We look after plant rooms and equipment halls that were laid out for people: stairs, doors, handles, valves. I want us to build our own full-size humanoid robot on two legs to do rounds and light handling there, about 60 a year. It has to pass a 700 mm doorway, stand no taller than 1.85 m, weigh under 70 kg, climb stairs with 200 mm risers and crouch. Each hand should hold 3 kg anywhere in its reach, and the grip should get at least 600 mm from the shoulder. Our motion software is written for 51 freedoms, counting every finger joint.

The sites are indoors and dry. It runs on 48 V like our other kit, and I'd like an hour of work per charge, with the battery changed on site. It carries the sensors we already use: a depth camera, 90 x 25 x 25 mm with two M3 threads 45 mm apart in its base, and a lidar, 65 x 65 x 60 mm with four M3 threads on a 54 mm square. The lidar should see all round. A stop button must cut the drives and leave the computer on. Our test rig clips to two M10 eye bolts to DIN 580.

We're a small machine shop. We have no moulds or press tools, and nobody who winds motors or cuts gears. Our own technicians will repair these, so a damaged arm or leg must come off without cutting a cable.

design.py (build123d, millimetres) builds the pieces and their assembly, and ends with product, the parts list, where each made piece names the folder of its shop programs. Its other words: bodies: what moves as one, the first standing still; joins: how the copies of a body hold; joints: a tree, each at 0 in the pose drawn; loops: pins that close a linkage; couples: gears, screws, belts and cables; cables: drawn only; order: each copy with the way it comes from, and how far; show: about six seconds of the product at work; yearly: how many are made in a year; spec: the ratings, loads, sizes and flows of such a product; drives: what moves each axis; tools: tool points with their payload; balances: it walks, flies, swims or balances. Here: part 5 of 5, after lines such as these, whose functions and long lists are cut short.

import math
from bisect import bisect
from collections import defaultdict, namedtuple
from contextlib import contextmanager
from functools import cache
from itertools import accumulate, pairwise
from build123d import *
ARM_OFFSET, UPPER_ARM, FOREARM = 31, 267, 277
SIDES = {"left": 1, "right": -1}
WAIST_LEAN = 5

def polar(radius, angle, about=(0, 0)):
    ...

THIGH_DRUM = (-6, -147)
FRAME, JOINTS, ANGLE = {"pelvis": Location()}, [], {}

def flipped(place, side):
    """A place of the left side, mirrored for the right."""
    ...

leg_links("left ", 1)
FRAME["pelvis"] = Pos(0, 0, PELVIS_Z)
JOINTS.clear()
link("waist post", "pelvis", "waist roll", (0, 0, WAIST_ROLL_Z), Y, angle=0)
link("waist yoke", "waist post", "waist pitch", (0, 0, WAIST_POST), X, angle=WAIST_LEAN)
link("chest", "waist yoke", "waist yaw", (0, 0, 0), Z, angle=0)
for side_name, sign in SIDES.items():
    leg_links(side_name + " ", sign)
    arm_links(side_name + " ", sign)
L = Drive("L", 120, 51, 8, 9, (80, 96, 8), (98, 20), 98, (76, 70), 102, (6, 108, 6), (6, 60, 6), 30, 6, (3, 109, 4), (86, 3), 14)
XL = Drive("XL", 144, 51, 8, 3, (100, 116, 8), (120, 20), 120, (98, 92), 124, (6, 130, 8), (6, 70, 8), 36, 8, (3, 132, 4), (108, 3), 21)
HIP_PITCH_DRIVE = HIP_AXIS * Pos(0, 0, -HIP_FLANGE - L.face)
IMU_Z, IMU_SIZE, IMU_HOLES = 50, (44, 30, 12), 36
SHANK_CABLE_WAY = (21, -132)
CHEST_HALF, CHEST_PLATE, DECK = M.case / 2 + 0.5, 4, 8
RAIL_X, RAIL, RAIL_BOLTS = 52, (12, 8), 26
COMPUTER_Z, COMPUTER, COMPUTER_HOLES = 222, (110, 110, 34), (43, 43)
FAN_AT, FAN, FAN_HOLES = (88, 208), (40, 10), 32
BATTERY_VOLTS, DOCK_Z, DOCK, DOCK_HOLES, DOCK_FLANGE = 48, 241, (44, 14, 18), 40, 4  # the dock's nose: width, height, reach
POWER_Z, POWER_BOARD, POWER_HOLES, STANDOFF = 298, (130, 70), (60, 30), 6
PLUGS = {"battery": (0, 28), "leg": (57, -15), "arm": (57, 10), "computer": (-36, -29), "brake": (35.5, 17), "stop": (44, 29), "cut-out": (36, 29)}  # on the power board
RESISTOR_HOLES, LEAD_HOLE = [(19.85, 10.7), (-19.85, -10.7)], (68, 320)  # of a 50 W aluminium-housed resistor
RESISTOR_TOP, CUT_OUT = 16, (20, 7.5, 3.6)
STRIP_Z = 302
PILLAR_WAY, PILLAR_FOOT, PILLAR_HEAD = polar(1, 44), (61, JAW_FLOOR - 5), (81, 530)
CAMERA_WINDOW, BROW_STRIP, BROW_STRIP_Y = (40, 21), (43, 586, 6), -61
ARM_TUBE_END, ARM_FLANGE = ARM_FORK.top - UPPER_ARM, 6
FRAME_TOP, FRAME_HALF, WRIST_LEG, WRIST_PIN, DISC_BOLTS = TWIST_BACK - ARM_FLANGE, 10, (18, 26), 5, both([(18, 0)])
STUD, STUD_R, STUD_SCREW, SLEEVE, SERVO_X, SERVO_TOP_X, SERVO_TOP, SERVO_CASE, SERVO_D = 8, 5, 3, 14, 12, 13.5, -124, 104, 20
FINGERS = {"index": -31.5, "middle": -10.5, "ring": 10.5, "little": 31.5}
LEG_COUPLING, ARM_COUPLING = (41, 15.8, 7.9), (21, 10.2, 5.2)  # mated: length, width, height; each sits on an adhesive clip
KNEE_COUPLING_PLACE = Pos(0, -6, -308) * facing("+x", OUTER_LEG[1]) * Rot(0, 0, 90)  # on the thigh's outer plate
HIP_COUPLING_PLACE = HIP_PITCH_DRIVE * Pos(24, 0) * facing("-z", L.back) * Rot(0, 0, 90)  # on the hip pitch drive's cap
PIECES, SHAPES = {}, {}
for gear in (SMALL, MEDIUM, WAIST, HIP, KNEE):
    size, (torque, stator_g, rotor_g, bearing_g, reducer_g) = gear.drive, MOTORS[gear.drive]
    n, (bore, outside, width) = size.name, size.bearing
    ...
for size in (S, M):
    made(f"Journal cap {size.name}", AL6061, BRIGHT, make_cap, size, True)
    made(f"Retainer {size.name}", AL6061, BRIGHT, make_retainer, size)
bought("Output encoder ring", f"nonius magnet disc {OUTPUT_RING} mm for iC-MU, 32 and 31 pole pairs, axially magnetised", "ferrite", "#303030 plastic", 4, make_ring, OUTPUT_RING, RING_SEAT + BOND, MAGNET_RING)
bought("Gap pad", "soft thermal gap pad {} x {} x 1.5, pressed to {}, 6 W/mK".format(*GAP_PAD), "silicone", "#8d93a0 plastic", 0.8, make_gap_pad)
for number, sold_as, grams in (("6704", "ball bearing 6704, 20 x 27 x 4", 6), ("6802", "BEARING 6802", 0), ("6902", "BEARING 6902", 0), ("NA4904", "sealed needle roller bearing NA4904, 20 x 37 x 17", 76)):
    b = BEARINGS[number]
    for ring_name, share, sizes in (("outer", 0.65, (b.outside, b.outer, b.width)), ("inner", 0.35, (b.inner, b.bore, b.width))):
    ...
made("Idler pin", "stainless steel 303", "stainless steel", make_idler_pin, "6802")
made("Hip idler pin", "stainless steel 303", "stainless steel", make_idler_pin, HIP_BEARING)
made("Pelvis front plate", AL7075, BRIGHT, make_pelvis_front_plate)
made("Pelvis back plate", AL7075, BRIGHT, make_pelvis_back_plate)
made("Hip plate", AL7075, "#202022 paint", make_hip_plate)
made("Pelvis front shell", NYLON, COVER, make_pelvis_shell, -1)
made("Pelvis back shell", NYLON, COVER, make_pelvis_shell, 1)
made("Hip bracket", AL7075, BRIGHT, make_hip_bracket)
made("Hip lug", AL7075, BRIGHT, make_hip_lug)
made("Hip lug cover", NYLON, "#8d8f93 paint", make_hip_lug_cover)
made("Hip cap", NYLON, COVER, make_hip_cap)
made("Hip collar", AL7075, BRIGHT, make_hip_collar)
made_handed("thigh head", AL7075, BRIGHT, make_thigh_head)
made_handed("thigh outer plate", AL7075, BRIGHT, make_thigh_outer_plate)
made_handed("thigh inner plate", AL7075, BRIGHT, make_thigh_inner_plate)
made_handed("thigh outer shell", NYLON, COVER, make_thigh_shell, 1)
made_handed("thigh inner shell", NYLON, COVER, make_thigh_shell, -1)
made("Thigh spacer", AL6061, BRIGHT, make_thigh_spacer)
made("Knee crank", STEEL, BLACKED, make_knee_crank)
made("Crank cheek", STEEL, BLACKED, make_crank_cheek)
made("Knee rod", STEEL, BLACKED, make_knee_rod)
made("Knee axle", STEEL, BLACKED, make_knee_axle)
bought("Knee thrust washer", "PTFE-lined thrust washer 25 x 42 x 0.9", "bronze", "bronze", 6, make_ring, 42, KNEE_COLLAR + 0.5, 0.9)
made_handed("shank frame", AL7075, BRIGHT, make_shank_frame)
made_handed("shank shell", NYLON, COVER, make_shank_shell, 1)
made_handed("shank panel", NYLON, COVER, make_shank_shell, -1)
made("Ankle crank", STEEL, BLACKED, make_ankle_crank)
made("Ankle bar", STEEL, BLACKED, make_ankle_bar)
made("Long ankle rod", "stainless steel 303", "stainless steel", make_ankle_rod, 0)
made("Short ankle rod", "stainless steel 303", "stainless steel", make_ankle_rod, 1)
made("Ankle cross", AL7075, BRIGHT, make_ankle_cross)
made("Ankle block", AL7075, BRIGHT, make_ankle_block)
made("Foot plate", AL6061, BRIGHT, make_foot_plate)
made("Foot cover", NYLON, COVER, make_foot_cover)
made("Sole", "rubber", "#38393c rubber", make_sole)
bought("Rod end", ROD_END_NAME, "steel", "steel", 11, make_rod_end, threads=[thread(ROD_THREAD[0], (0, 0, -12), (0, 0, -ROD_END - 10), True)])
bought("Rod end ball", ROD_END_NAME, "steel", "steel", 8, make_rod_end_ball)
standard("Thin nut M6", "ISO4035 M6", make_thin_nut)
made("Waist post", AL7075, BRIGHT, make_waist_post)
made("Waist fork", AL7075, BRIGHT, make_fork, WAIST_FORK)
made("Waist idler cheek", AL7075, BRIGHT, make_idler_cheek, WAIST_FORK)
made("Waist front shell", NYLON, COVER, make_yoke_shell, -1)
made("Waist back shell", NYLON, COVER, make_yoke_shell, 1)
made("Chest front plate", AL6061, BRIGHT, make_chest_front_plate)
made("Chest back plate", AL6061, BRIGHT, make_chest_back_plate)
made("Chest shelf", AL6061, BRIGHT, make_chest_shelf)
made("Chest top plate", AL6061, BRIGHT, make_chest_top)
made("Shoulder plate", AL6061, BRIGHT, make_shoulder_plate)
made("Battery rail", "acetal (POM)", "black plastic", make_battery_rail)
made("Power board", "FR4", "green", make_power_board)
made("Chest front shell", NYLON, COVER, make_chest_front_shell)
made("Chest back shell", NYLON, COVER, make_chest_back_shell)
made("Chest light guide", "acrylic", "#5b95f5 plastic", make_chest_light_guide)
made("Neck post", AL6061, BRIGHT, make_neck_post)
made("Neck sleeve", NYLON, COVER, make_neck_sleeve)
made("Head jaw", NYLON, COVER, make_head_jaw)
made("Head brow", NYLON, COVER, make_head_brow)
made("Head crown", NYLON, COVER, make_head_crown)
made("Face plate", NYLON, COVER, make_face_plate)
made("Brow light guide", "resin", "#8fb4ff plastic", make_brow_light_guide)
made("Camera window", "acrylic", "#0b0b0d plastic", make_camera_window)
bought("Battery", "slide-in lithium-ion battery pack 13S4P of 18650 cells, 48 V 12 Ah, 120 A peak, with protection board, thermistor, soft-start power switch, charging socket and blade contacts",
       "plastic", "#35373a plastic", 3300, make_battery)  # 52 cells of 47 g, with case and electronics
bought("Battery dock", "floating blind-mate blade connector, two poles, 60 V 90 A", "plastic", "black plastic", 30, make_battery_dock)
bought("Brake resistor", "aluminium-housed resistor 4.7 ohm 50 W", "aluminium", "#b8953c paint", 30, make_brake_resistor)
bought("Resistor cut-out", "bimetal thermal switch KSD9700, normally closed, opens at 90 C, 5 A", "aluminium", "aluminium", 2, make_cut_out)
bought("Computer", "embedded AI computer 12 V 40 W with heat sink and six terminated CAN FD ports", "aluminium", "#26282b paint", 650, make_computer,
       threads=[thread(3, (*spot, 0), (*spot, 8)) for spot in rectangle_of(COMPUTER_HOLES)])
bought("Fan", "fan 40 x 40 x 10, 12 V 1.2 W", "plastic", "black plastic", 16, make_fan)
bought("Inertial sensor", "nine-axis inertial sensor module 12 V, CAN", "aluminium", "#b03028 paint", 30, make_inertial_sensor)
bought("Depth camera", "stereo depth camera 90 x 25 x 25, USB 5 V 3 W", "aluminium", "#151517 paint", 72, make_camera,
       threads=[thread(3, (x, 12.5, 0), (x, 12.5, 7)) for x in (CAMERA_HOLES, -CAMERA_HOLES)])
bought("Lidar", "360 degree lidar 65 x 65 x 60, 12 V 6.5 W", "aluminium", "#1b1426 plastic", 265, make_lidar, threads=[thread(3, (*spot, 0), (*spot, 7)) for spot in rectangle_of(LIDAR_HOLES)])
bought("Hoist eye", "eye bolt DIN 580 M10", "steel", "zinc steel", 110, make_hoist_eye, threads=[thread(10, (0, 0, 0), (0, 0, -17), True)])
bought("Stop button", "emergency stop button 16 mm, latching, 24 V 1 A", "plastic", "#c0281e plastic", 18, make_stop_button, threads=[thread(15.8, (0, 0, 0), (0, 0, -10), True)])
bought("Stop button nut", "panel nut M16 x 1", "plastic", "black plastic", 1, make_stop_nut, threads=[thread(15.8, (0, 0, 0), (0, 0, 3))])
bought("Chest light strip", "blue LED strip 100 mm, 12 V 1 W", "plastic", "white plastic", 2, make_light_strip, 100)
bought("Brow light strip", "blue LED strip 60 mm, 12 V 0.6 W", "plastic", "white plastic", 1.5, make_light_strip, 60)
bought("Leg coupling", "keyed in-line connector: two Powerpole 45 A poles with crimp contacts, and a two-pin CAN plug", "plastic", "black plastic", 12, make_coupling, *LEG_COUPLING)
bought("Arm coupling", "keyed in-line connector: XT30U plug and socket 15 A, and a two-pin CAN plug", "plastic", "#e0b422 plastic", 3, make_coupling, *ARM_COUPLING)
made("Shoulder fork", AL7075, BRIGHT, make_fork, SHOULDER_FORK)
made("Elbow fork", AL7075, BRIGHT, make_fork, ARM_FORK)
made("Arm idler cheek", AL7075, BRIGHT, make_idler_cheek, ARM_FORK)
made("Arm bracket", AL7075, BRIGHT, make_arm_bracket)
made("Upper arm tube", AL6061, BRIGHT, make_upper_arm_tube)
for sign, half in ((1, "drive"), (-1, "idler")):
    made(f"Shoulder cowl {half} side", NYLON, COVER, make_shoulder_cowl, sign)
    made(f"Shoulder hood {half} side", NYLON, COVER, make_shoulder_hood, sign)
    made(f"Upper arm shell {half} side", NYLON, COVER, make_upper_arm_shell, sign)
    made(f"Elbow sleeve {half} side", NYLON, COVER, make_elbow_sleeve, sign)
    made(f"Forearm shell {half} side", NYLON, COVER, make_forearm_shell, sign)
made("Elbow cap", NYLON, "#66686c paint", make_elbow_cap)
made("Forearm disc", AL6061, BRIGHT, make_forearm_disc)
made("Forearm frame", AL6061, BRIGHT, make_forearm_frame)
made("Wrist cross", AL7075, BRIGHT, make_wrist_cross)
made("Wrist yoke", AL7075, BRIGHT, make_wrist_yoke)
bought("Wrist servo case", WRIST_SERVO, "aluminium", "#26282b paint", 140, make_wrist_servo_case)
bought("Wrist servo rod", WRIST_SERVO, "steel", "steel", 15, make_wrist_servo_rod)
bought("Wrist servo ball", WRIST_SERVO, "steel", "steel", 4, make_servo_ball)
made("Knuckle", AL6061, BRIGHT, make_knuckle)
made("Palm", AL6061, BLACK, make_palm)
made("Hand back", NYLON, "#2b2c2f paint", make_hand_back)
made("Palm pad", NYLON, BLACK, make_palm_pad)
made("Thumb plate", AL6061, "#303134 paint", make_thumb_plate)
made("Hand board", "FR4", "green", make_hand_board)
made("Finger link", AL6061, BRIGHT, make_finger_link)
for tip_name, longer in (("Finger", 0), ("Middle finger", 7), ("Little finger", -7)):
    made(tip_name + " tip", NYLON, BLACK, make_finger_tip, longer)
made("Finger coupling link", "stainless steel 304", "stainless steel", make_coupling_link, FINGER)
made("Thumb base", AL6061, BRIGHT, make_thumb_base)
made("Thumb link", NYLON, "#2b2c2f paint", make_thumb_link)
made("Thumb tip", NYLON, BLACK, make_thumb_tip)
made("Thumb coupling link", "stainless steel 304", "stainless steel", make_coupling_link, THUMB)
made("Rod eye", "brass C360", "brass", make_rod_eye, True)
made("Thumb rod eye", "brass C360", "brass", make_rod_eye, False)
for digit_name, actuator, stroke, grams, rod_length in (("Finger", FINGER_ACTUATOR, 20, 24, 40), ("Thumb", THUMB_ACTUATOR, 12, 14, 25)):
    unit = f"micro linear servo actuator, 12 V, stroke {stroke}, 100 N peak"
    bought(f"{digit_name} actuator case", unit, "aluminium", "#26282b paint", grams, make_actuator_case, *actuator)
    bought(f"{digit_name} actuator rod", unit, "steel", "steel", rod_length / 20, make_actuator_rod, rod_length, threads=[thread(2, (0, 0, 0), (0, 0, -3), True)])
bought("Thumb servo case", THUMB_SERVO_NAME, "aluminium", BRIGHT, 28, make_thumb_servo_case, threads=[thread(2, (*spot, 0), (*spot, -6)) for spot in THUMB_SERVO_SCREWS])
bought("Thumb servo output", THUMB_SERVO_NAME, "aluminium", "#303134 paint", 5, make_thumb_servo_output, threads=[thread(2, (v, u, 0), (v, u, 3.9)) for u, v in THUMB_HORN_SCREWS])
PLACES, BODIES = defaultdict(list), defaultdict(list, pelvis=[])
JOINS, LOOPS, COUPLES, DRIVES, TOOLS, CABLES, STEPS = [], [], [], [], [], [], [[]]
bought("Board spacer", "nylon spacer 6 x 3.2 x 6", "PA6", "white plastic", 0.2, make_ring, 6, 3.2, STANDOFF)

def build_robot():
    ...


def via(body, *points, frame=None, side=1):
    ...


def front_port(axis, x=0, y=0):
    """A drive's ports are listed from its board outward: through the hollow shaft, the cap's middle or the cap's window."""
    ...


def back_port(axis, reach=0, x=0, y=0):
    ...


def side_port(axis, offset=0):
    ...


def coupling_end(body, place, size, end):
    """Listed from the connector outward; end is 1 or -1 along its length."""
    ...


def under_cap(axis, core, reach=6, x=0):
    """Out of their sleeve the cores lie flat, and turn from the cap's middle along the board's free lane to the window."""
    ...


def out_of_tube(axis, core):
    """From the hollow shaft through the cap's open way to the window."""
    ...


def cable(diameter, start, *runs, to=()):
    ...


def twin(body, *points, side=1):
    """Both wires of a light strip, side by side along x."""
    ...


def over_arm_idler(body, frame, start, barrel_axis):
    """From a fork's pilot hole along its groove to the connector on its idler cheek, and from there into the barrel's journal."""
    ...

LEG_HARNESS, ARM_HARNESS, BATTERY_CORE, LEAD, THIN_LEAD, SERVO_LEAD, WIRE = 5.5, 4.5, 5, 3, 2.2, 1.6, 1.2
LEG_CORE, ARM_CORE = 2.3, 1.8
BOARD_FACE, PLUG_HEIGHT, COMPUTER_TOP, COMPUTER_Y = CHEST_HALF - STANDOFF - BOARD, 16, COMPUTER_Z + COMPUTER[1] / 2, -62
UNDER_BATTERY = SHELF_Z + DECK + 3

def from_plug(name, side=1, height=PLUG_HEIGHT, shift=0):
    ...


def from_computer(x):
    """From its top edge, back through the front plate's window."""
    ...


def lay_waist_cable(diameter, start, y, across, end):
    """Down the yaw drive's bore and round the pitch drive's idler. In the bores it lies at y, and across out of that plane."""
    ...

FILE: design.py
def lay_trunk_cables():
    for x in (5.5, -5.5):
        cable(BATTERY_CORE, via("chest", (x, -39.3, DOCK_Z + DOCK[1] / 2), (x, -39.3, 258), (x, -28, 269), (x, -8, 267), (x, 12, 264), (x, 25, 270), (x, 29.5, 283), (x, 29.5, POWER_Z + 3)))
    for name, s in SIDES.items():
        y = s * (LEG_HARNESS + 0.3) / 2
        down = via("chest", (66, 8, 276), (76, y, 258), (76, y, 200), (76, y, 160), (68, y, UNDER_BATTERY + 2), (RAIL_X, y, UNDER_BATTERY), (24, y, UNDER_BATTERY + 1), (8, y, UNDER_BATTERY + 1), side=s)
        coupling = FRAME["pelvis"] * flipped(HIP_COUPLING_PLACE, s)
        front, back = sorted((coupling_end("pelvis", coupling, LEG_COUPLING, end) for end in (1, -1)), key=lambda run: run[0][1].Y)
        lay_waist_cable(LEG_HARNESS, from_plug("leg", s) + down, y, 0, via("pelvis", (3 * s - 3, y, 92), (s * 12, -18, 78), (s * 16, -33, 62), (s * 15, -31, 52)) + front[::-1])
        loop_back = via("pelvis", (19, 33, L.back - 4), (6, 28, L.back - 6), (0, 12, L.back - 11), (0, 2, L.back - 6), frame=FRAME["pelvis"] * flipped(HIP_PITCH_DRIVE, s), side=s)
        cable(LEG_HARNESS, back, loop_back, to=back_port(name + " hip pitch"))
        for plug, x in (("leg", 38), ("arm", 32)):  # each limb has a CAN port of its own
            cable(THIN_LEAD, from_computer(s * x), via("chest", (x + 8, -10, POWER_Z + PLUGS[plug][1]), side=s), to=from_plug(plug, s)[1:])
    cable(ARM_HARNESS, side_port("waist pitch", 11), via("waist post", (-28, -10, 16), (-22, -4, 2), (-12, 10, -4), (-2, 22, 0)), to=front_port("waist roll"))
    out_of_tube("waist roll", ARM_CORE)
    under_cap("waist yaw", ARM_CORE, 10)
    bottom = COMPUTER_Z - COMPUTER[1] / 2
    lay_waist_cable(THIN_LEAD, via("chest", (5, -56, bottom), (5, -52, 158), (5, -42, 155), (5, -38, 144), (5, -28, UNDER_BATTERY), (5, -8, UNDER_BATTERY)), 0, 4.6,
                    via("pelvis", (-3, -6, 88), (0, -34, 46), (0, -56, 17), (0, -70, 17), (0, -74, 26), (0, -74, IMU_Z - IMU_SIZE[1] / 2)))
    cable(ARM_HARNESS, from_plug("computer"), via("chest", (-26, -10, 280)), to=from_computer(-12))
    x, z = LEAD_HOLE
    through = lambda rise: via("chest", (x - 4, 26, z + rise), (x, CHEST_HALF, z + rise), (x - 1, CHEST_HALF + 8, z + rise))
    cable(THIN_LEAD, from_plug("stop", height=7), through(3), via("chest", (72, 56, 315), (78, 58, 309)))
    cut_out_y = CHEST_HALF + CHEST_PLATE + RESISTOR_TOP + CUT_OUT[2] / 2
    cable(THIN_LEAD, from_plug("cut-out", height=7), via("chest", (x - 10, 25, z + 4), (x - 3.5, CHEST_HALF - 3, z + 2), (x - 4, CHEST_HALF + 7, z + 2), (52, 62, 316), (30, cut_out_y + 1, 301), (CUT_OUT[0] / 2, cut_out_y, POWER_Z)))
    for side, rise, run in ((1, -3, [(52, 54.5, 302)]), (-1, 0, [(50, 55, 320), (-30, 55, 320), (-44, 54.5, 308)])):
        cable(THIN_LEAD, from_plug("brake", shift=2.5 * side), through(rise), via("chest", *run, (side * 35, 54.5, POWER_Z)))
    for s in (1, -1):
        for z in (212, 214):
            cable(WIRE, via("chest", (COMPUTER[0] / 2, -52, z + 2), (61, -51, z), (FAN_AT[0] - FAN[0] / 2, -51, z - 2), side=s))
        edge = [(6 * PILLAR_WAY[0] * k, 6 * PILLAR_WAY[1] * k, z) for k, z in ((0.6, 400), (0.7, 436), (2.6, 449), (6, 449.5), (9.2, 451), (10.8, 475), (11.8, 500), (12.9, 528), (12.6, 546), (11.3, 556))]
        end = [(34, 46, 560), (24, 38, 560)] if s > 0 else [(54, 20, 566), (48, -15, 566), (38, -33.6, 562)]
        cable(LEAD, from_computer(s * 20), via("chest", (8, -10, 320), (2.6, 2, 346), *edge, *end, side=s))
    twin("chest", (47, COMPUTER_Y, COMPUTER_TOP), (47, -68, 291), (47, -82, STRIP_Z + 1), (47, -93, STRIP_Z))
    twin("chest", (27, -46, 571.3), (27, -49, 582), (27, -55, BROW_STRIP[1]), (27, -59, BROW_STRIP[1]))


def lay_leg_cables(p, s):
    hip, collar, thigh, shank = (p + link for link in ("hip", "collar", "thigh", "shank"))
    cable(LEG_HARNESS, front_port(p + "hip pitch"), via(hip, (-42, 0, 25), side=s), via(collar, (-18, 0, 25), (-4, 0, 19), side=s), to=back_port(p + "hip yaw"))
    cable(LEG_HARNESS, side_port(p + "hip yaw"), via(collar, (0, 47, 2)), to=front_port(p + "hip roll"))
    out_of_tube(p + "hip roll", LEG_CORE)
    under_cap(p + "hip pitch", LEG_CORE)
    under_cap(p + "hip yaw", LEG_CORE)
    y, z = THIGH_DRUM
    wrap = [(x, *polar(XL.case / 2 + 4, angle, THIGH_DRUM)) for x, angle in ((31, 80), (30, 62), (27, 40), (26, 15), (27, -10), (30, -35), (36, -58), (43, -74))]
    cable(LEG_HARNESS, front_port(p + "hip yaw"), via(thigh, (1, 0, -66), (7, 0, -70.5), (24, 0, -70.5), *wrap, (50, y + 5, z - 76), side=s), to=side_port(p + "knee crank", s * 3))
    coupling = FRAME[thigh] * flipped(KNEE_COUPLING_PLACE, s)
    lower, upper = sorted((coupling_end(thigh, coupling, LEG_COUPLING, end) for end in (1, -1)), key=lambda run: run[0][1].Z)
    cable(LEG_HARNESS, side_port(p + "knee crank", -s * 3), via(thigh, (50, y - 4, z - 76), (38, y - 3, z - 81), (27, -9, -244), (22.5, -6, -268), side=s), to=upper)
    down = via(thigh, (17, -6, -341), (6, -3, -348), (0, 8, -360), (-2, 22, -385), side=s)
    cable(LEG_HARNESS, lower, down, via(shank, (10, 28, -8), (10, 22, -45), (4, 22, -72), (-8, 24, -94), (-24, 25, -112), (-32, 20, -128), side=s), to=side_port(p + "upper ankle crank", s * 3))
    across = via(shank, (-30, 12, -136), (-22, 19, -133), (-10, *SHANK_CABLE_WAY), (12, *SHANK_CABLE_WAY), (24, 25, -135), (31, 32, -144), side=s)
    cable(LEG_HARNESS, side_port(p + "upper ankle crank", -s * 3), across, to=side_port(p + "lower ankle crank"))


def lay_arm_cables(p, s):
    arm, forearm, hand = p + "upper arm", p + "forearm", p + "hand"
    cable(ARM_HARNESS, from_plug("arm", s), via("chest", (60, 4, 292), (68, 0, 276), (79, 0, 273.3), side=s), to=back_port(p + "shoulder pitch", 7))
    fork = FRAME[p + "shoulder fork"]
    over_arm_idler(p + "shoulder", fork, front_port(p + "shoulder pitch") + via(p + "shoulder", (0, 0, 56), frame=fork), p + "shoulder roll")
    over_arm_idler(arm, FRAME[arm] * Pos(0, 0, -UPPER_ARM), back_port(p + "arm twist", 6) + via(arm, (0, 0, -160), (0, 0, ARM_TUBE_END + 2)), p + "elbow")
    for axis in ("shoulder pitch", "arm twist", "forearm twist"):
        under_cap(p + axis, ARM_CORE, 9)
    for barrel_axis, twist, body, frame in (("shoulder roll", "arm twist", "shoulder barrel", "shoulder bracket"), ("elbow", "forearm twist", "elbow barrel", "elbow barrel")):
        run = via(p + body, (-21, 35, -22), (-13, 36, -25), (-4, 33, -29), (0, ARM_OFFSET, -38), frame=FRAME[p + frame])
        cable(ARM_HARNESS, side_port(p + barrel_axis), run, to=front_port(p + twist))
    for side in (1, -1):
        cable(LEAD, back_port(p + "forearm twist", 8, side * 1.7, -1.6), via(forearm, (1.7, 1.6, -130), (4, 3, -142), (SERVO_TOP_X - 3, FRAME_HALF - 1.5, -150), side=side))
    wrist = via(forearm, (0, -1.6, -130), (0, -3, -190), (0, -3, -228), (0, -1, -256)) + via(p + "wrist cross", (0, 0, 0))
    cable(LEAD, back_port(p + "forearm twist", 8, 0, 1.6), wrist, via(hand, (0, 0, -30), (0, 0, -62), (2, 0, -74), (5, 0, -84), (5.5, 0, -92), side=s))
    for y in FINGERS.values():
        inward = math.copysign(1, y)
        cable(SERVO_LEAD, via(hand, (5, y / 12, -88), (1, y / 12, -79), (-4, y / 12, -75), (-8, y - 4.5 * inward, -74.5), (-8, y - inward, -76.3), (-8, y, -80), side=s))
    to_thumb = lambda z: via(hand, (5, -3, -88), (1, -3, -78), (-6, -4, z), (-12, -18, z), (-12, -36, z), (-14, -44, z), side=s)
    cable(SERVO_LEAD, to_thumb(-73.5), via(hand, (-19.8, -43, -71), side=s))
    cable(SERVO_LEAD, to_thumb(-76), via(hand, (-17, -47, -84), side=s), via(p + "thumb", (-19, 0, 1), (-13, 0, -3), (-11, 0, -8)))


def lay_cables():
    lay_trunk_cables()
    for name, side in SIDES.items():
        lay_leg_cables(name + " ", side)
        lay_arm_cables(name + " ", side)


build_robot()
lay_cables()

def copies(piece):
    return [place * SHAPES[piece]() for place in PLACES[piece]]


def stance(left, right=None, **waist):
    angles = {f"{side} {axis}": angle for side, limb in (("left", left), ("right", left if right is None else right)) for axis, angle in limb.items()}
    angles.update({"waist " + axis: angle for axis, angle in waist.items()})
    return {name: round(angle - ANGLE[name], 1) for name, angle in angles.items()}


def grip(angle):
    return {**dict.fromkeys(FINGERS, angle), "thumb": angle / 5, "thumb swing": 20 + angle / 8}


DRAWN = {side: {name.removeprefix(side + " "): angle for name, angle in ANGLE.items() if name.startswith(side)} for side in SIDES}
STANDING = {**{axis: DRAWN["left"][axis] for axis in ("hip pitch", "hip roll", "hip yaw", "knee", "ankle pitch", "ankle roll")}, "shoulder pitch": 25, "shoulder roll": 12, "elbow": 75}
STEPPING = {"hip pitch": 65, "hip roll": 6, "hip yaw": 8, "knee": 100, "ankle pitch": 12, "ankle roll": -6, "shoulder pitch": -35, "shoulder roll": 14, "elbow": 55}
WAVING = {"shoulder pitch": 85, "shoulder roll": 45, "arm twist": 20, "elbow": 95, "forearm twist": -50, "wrist pitch": 0, "wrist roll": -15, **grip(2)}
REACHING = {"shoulder pitch": 50, "shoulder roll": 14, "arm twist": -20, "elbow": 40, "forearm twist": 45, "wrist pitch": 15, "wrist roll": -15, **grip(2)}
SHOW = [(stance(STANDING, STEPPING, yaw=-10, roll=4), 0.9), (stance(STEPPING, STANDING, yaw=10, roll=-4), 1.1),
        (stance({**STANDING, **REACHING}, {**STANDING, **WAVING}, yaw=25, roll=0, pitch=12), 1.2),
        (stance({"wrist roll": 15, **grip(65)}, {"arm twist": -25, "wrist pitch": 20, "wrist roll": 15}), 0.8),
        (stance({"elbow": 105, "wrist pitch": -15}, {"arm twist": 25, "wrist pitch": -20, **grip(50)}, pitch=0, yaw=0), 0.8),
        (stance(DRAWN["left"], DRAWN["right"], pitch=WAIST_LEAN), 1.2)]

if __name__ == "__main__":
    assembly = Compound(children=[
        *copies("Housing S"),  # Housing S
        *copies("Nose S"),  # Nose S
        *copies("Cap S"),  # Cap S
        *copies("Flange S"),  # Flange S
        *copies("Rotor shaft S"),  # Rotor shaft S
        *copies("Driver board S"),  # Driver board S
        *copies("Stator S"),  # Stator S
        *copies("Rotor S"),  # Rotor S
        *copies("Output bearing outer S"),  # Output bearing outer S
        *copies("Output bearing inner S"),  # Output bearing inner S
        *copies("Rotor encoder ring S"),  # Rotor encoder ring S
        *copies("Reducer ring S wave"),  # Reducer ring S wave
        *copies("Reducer input S wave"),  # Reducer input S wave
        *copies("Reducer output S wave"),  # Reducer output S wave
        *copies("Housing M"),  # Housing M
        *copies("Nose M"),  # Nose M
        *copies("Cap M"),  # Cap M
        *copies("Flange M"),  # Flange M
        *copies("Rotor shaft M"),  # Rotor shaft M
        *copies("Driver board M"),  # Driver board M
        *copies("Stator M"),  # Stator M
        *copies("Rotor M"),  # Rotor M
        *copies("Output bearing outer M"),  # Output bearing outer M
        *copies("Output bearing inner M"),  # Output bearing inner M
        *copies("Rotor encoder ring M"),  # Rotor encoder ring M
        *copies("Reducer ring M"),  # Reducer ring M
        *copies("Reducer input M"),  # Reducer input M
        *copies("Reducer output M"),  # Reducer output M
        *copies("Reducer ring M waist"),  # Reducer ring M waist
        *copies("Reducer input M waist"),  # Reducer input M waist
        *copies("Reducer output M waist"),  # Reducer output M waist
        *copies("Housing L"),  # Housing L
        *copies("Nose L"),  # Nose L
        *copies("Cap L"),  # Cap L
        *copies("Flange L"),  # Flange L
        *copies("Rotor shaft L"),  # Rotor shaft L
        *copies("Driver board L"),  # Driver board L
        *copies("Stator L"),  # Stator L
        *copies("Rotor L"),  # Rotor L
        *copies("Output bearing outer L"),  # Output bearing outer L
        *copies("Output bearing inner L"),  # Output bearing inner L
        *copies("Rotor encoder ring L"),  # Rotor encoder ring L
        *copies("Reducer ring L"),  # Reducer ring L
        *copies("Reducer input L"),  # Reducer input L
        *copies("Reducer output L"),  # Reducer output L
        *copies("Housing XL"),  # Housing XL
        *copies("Nose XL"),  # Nose XL
        *copies("Cap XL"),  # Cap XL
        *copies("Flange XL"),  # Flange XL
        *copies("Rotor shaft XL"),  # Rotor shaft XL
        *copies("Driver board XL"),  # Driver board XL
        *copies("Stator XL"),  # Stator XL
        *copies("Rotor XL"),  # Rotor XL
        *copies("Output bearing outer XL"),  # Output bearing outer XL
        *copies("Output bearing inner XL"),  # Output bearing inner XL
        *copies("Rotor encoder ring XL"),  # Rotor encoder ring XL
        *copies("Reducer ring XL"),  # Reducer ring XL
        *copies("Reducer input XL"),  # Reducer input XL
        *copies("Reducer output XL"),  # Reducer output XL
        *copies("Journal cap S"),  # Journal cap S
        *copies("Retainer S"),  # Retainer S
        *copies("Journal cap M"),  # Journal cap M
        *copies("Retainer M"),  # Retainer M
        *copies("Output encoder ring"),  # Output encoder ring
        *copies("Gap pad"),  # Gap pad
        *copies("Bearing 6704 outer"),  # Bearing 6704 outer
        *copies("Bearing 6704 inner"),  # Bearing 6704 inner
        *copies("Bearing 6802 outer"),  # Bearing 6802 outer
        *copies("Bearing 6802 inner"),  # Bearing 6802 inner
        *copies("Bearing 6902 outer"),  # Bearing 6902 outer
        *copies("Bearing 6902 inner"),  # Bearing 6902 inner
        *copies("Bearing NA4904 outer"),  # Bearing NA4904 outer
        *copies("Bearing NA4904 inner"),  # Bearing NA4904 inner
        *copies("Idler pin"),  # Idler pin
        *copies("Hip idler pin"),  # Hip idler pin
        *copies("Pelvis front plate"),  # Pelvis front plate
        *copies("Pelvis back plate"),  # Pelvis back plate
        *copies("Hip plate"),  # Hip plate
        *copies("Pelvis front shell"),  # Pelvis front shell
        *copies("Pelvis back shell"),  # Pelvis back shell
        *copies("Hip bracket"),  # Hip bracket
        *copies("Hip lug"),  # Hip lug
        *copies("Hip lug cover"),  # Hip lug cover
        *copies("Hip cap"),  # Hip cap
        *copies("Hip collar"),  # Hip collar
        *copies("Left thigh head"),  # Left thigh head
        *copies("Right thigh head"),  # Right thigh head
        *copies("Left thigh outer plate"),  # Left thigh outer plate
        *copies("Right thigh outer plate"),  # Right thigh outer plate
        *copies("Left thigh inner plate"),  # Left thigh inner plate
        *copies("Right thigh inner plate"),  # Right thigh inner plate
        *copies("Left thigh outer shell"),  # Left thigh outer shell
        *copies("Right thigh outer shell"),  # Right thigh outer shell
        *copies("Left thigh inner shell"),  # Left thigh inner shell
        *copies("Right thigh inner shell"),  # Right thigh inner shell
        *copies("Thigh spacer"),  # Thigh spacer
        *copies("Knee crank"),  # Knee crank
        *copies("Crank cheek"),  # Crank cheek
        *copies("Knee rod"),  # Knee rod
        *copies("Knee axle"),  # Knee axle
        *copies("Knee thrust washer"),  # Knee thrust washer
        *copies("Left shank frame"),  # Left shank frame
        *copies("Right shank frame"),  # Right shank frame
        *copies("Left shank shell"),  # Left shank shell
        *copies("Right shank shell"),  # Right shank shell
        *copies("Left shank panel"),  # Left shank panel
        *copies("Right shank panel"),  # Right shank panel
        *copies("Ankle crank"),  # Ankle crank
        *copies("Ankle bar"),  # Ankle bar
        *copies("Long ankle rod"),  # Long ankle rod
        *copies("Short ankle rod"),  # Short ankle rod
        *copies("Ankle cross"),  # Ankle cross
        *copies("Ankle block"),  # Ankle block
        *copies("Foot plate"),  # Foot plate
        *copies("Foot cover"),  # Foot cover
        *copies("Sole"),  # Sole
        *copies("Rod end"),  # Rod end
        *copies("Rod end ball"),  # Rod end ball
        *copies("Thin nut M6"),  # Thin nut M6
        *copies("Waist post"),  # Waist post
        *copies("Waist fork"),  # Waist fork
        *copies("Waist idler cheek"),  # Waist idler cheek
        *copies("Waist front shell"),  # Waist front shell
        *copies("Waist back shell"),  # Waist back shell
        *copies("Chest front plate"),  # Chest front plate
        *copies("Chest back plate"),  # Chest back plate
        *copies("Chest shelf"),  # Chest shelf
        *copies("Chest top plate"),  # Chest top plate
        *copies("Shoulder plate"),  # Shoulder plate
        *copies("Battery rail"),  # Battery rail
        *copies("Power board"),  # Power board
        *copies("Chest front shell"),  # Chest front shell
        *copies("Chest back shell"),  # Chest back shell
        *copies("Chest light guide"),  # Chest light guide
        *copies("Neck post"),  # Neck post
        *copies("Neck sleeve"),  # Neck sleeve
        *copies("Head jaw"),  # Head jaw
        *copies("Head brow"),  # Head brow
        *copies("Head crown"),  # Head crown
        *copies("Face plate"),  # Face plate
        *copies("Brow light guide"),  # Brow light guide
        *copies("Camera window"),  # Camera window
        *copies("Battery"),  # Battery
        *copies("Battery dock"),  # Battery dock
        *copies("Brake resistor"),  # Brake resistor
        *copies("Resistor cut-out"),  # Resistor cut-out
        *copies("Computer"),  # Computer
        *copies("Fan"),  # Fan
        *copies("Inertial sensor"),  # Inertial sensor
        *copies("Depth camera"),  # Depth camera
        *copies("Lidar"),  # Lidar
        *copies("Hoist eye"),  # Hoist eye
        *copies("Stop button"),  # Stop button
        *copies("Stop button nut"),  # Stop button nut
        *copies("Chest light strip"),  # Chest light strip
        *copies("Brow light strip"),  # Brow light strip
        *copies("Leg coupling"),  # Leg coupling
        *copies("Arm coupling"),  # Arm coupling
        *copies("Shoulder fork"),  # Shoulder fork
        *copies("Elbow fork"),  # Elbow fork
        *copies("Arm idler cheek"),  # Arm idler cheek
        *copies("Arm bracket"),  # Arm bracket
        *copies("Upper arm tube"),  # Upper arm tube
        *copies("Shoulder cowl drive side"),  # Shoulder cowl drive side
        *copies("Shoulder hood drive side"),  # Shoulder hood drive side
        *copies("Upper arm shell drive side"),  # Upper arm shell drive side
        *copies("Elbow sleeve drive side"),  # Elbow sleeve drive side
        *copies("Forearm shell drive side"),  # Forearm shell drive side
        *copies("Shoulder cowl idler side"),  # Shoulder cowl idler side
        *copies("Shoulder hood idler side"),  # Shoulder hood idler side
        *copies("Upper arm shell idler side"),  # Upper arm shell idler side
        *copies("Elbow sleeve idler side"),  # Elbow sleeve idler side
        *copies("Forearm shell idler side"),  # Forearm shell idler side
        *copies("Elbow cap"),  # Elbow cap
        *copies("Forearm disc"),  # Forearm disc
        *copies("Forearm frame"),  # Forearm frame
        *copies("Wrist cross"),  # Wrist cross
        *copies("Wrist yoke"),  # Wrist yoke
        *copies("Wrist servo case"),  # Wrist servo case
        *copies("Wrist servo rod"),  # Wrist servo rod
        *copies("Wrist servo ball"),  # Wrist servo ball
        *copies("Knuckle"),  # Knuckle
        *copies("Palm"),  # Palm
        *copies("Hand back"),  # Hand back
        *copies("Palm pad"),  # Palm pad
        *copies("Thumb plate"),  # Thumb plate
        *copies("Hand board"),  # Hand board
        *copies("Finger link"),  # Finger link
        *copies("Finger tip"),  # Finger tip
        *copies("Middle finger tip"),  # Middle finger tip
        *copies("Little finger tip"),  # Little finger tip
        *copies("Finger coupling link"),  # Finger coupling link
        *copies("Thumb base"),  # Thumb base
        *copies("Thumb link"),  # Thumb link
        *copies("Thumb tip"),  # Thumb tip
        *copies("Thumb coupling link"),  # Thumb coupling link
        *copies("Rod eye"),  # Rod eye
        *copies("Thumb rod eye"),  # Thumb rod eye
        *copies("Finger actuator case"),  # Finger actuator case
        *copies("Finger actuator rod"),  # Finger actuator rod
        *copies("Thumb actuator case"),  # Thumb actuator case
        *copies("Thumb actuator rod"),  # Thumb actuator rod
        *copies("Thumb servo case"),  # Thumb servo case
        *copies("Thumb servo output"),  # Thumb servo output
        *copies("Board spacer"),  # Board spacer
        *copies("Dowel 4x16"),  # Dowel 4x16
        *copies("Screw M2x6"),  # Screw M2x6
        *copies("Screw M3x10"),  # Screw M3x10
        *copies("Screw M4x40"),  # Screw M4x40
        *copies("Dowel 4x12"),  # Dowel 4x12
        *copies("Screw M5x20"),  # Screw M5x20
        *copies("Dowel 6x16"),  # Dowel 6x16
        *copies("Screw M6x40"),  # Screw M6x40
        *copies("Button screw M3x16"),  # Button screw M3x16
        *copies("Screw M6x25"),  # Screw M6x25
        *copies("Dowel 5x16"),  # Dowel 5x16
        *copies("Screw M5x12"),  # Screw M5x12
        *copies("Dowel 6x40"),  # Dowel 6x40
        *copies("Screw M5x25"),  # Screw M5x25
        *copies("Button screw M6x16"),  # Button screw M6x16
        *copies("Bush 14x10"),  # Bush 14x10
        *copies("Pivot pin 14x28"),  # Pivot pin 14x28
        *copies("Dowel 3x16"),  # Dowel 3x16
        *copies("Screw M3x35"),  # Screw M3x35
        *copies("Button screw M4x20"),  # Button screw M4x20
        *copies("Tapping screw 2.9x9.5"),  # Tapping screw 2.9x9.5
        *copies("Bush 10x14"),  # Bush 10x14
        *copies("Bush 8x12"),  # Bush 8x12
        *copies("Pivot pin 8x50"),  # Pivot pin 8x50
        *copies("Pivot pin 10x32"),  # Pivot pin 10x32
        *copies("Button screw M5x8"),  # Button screw M5x8
        *copies("Button screw M3x8"),  # Button screw M3x8
        *copies("Button screw M6x12"),  # Button screw M6x12
        *copies("Screw M5x60"),  # Screw M5x60
        *copies("Screw M4x16"),  # Screw M4x16
        *copies("Screw M4x10"),  # Screw M4x10
        *copies("Screw M3x14"),  # Screw M3x14
        *copies("Screw M3x12"),  # Screw M3x12
        *copies("Button screw M3x6"),  # Button screw M3x6
        *copies("Screw M4x12"),  # Screw M4x12
        *copies("Screw M4x20"),  # Screw M4x20
        *copies("Dowel 3x12"),  # Dowel 3x12
        *copies("Screw M3x20"),  # Screw M3x20
        *copies("Bush 5x8"),  # Bush 5x8
        *copies("Dowel 2x28"),  # Dowel 2x28
        *copies("Dowel 2x7"),  # Dowel 2x7
        *copies("Dowel 2x16"),  # Dowel 2x16
        *copies("Screw M2x8"),  # Screw M2x8
        *copies("Dowel 2x14"),  # Dowel 2x14
        *copies("Dowel 2x10"),  # Dowel 2x10
        *copies("Dowel 2x20"),  # Dowel 2x20
        *copies("Screw M3x16"),  # Screw M3x16
        *copies("Bush 5x6"),  # Bush 5x6
        *copies("Pivot pin 5x20"),  # Pivot pin 5x20
        *copies("Pivot pin 5x14"),  # Pivot pin 5x14
        *copies("Screw M3x8"),  # Screw M3x8
        *copies("Screw M4x8"),  # Screw M4x8
        *copies("Screw M4x14"),  # Screw M4x14
    ])

product = {
    "name": "Full-size humanoid robot",
    "yearly": 60,
    "pieces": PIECES,
    "bodies": BODIES,
    "joins": JOINS,
    "joints": JOINTS,
    "loops": LOOPS,
    "couples": COUPLES,
    "drives": DRIVES,
    "tools": TOOLS,
    # Battery 48 V (54.6 V full, 120 A peak), through its dock and two 6 mm2 cores to the power board's XT90. The button on the pack switches all off.
    # Drive rail 48 V: the power board's transistors switch it, and the stop button opens their gate line. The drives have no brakes.
    #   From 57.5 V a chopper burns braking energy in the brake resistor, behind a slow 5 A fuse; the resistor's cut-out lies in series with the stop button.
    #   Two damping capacitors and a suppressor on the battery's side take the lead's energy at a stop. Four harnesses leave the board, each behind a 58 V blade fuse:
    #   each leg (XT60, 30 A, 2.5 mm2): hip pitch, yaw, roll, knee, both ankle drives; the left also feeds waist yaw and roll, the right waist pitch;
    #   each arm (XT30, 15 A, 1.5 mm2): shoulder pitch, roll, arm twist, elbow, forearm twist, both 48 V wrist servos, hand board.
    #   No limb's current passes through a driver board: a splice in the sleeve, outside the drive, gives each board a tail with an XT30 and a CAN plug,
    #   which go in through the cap's window. A harness parts at its in-line connectors: a leg's at hip and knee, an arm's at shoulder and elbow.
    #   Each section is threaded by its bare crimp contacts or its XT30, so that no XT60 and no splice passes a bore; cores that turn under a journal cap
    #   are laid before it is screwed on. Boards draw at most 6 (S), 12 (M), 25 (L) and 30 A (XL) from the rail, a leg 45 A for a second.
    #   Phase current, rated and peak: 26 and 59 A (L), 35 and 103 A (XL). Each board has its motor's three phases and thermistor, and a thermistor on its bridge.
    #   Three linear Hall sensors read the rotor's ring, an iC-MU the output's nonius disc. The knee's board holds its rod to 9 kN near the ends of the range.
    # CAN FD, five buses from the computer: a thin lead joins each limb's harness at its plug; the fifth runs past the three waist drives to the inertial sensor.
    #   The computer and the inertial sensor are terminated; at a limb's far end (lower ankle, hand) the board's solder jumper puts in 120 ohm.
    # 12 V, 5 A, from the power board: computer, and through it both fans, inertial sensor, lidar, camera (USB 5 V) and both light strips.
    # 12 V, 3 A, from each hand board: four finger actuators, thumb actuator and thumb servo.
    "cables": CABLES,
    "order": STEPS[0],
    "balances": True,
    "show": [{"move": move, "seconds": seconds} for move, seconds in SHOW],
    "spec": {"grams": 60000, "volts": BATTERY_VOLTS},
}
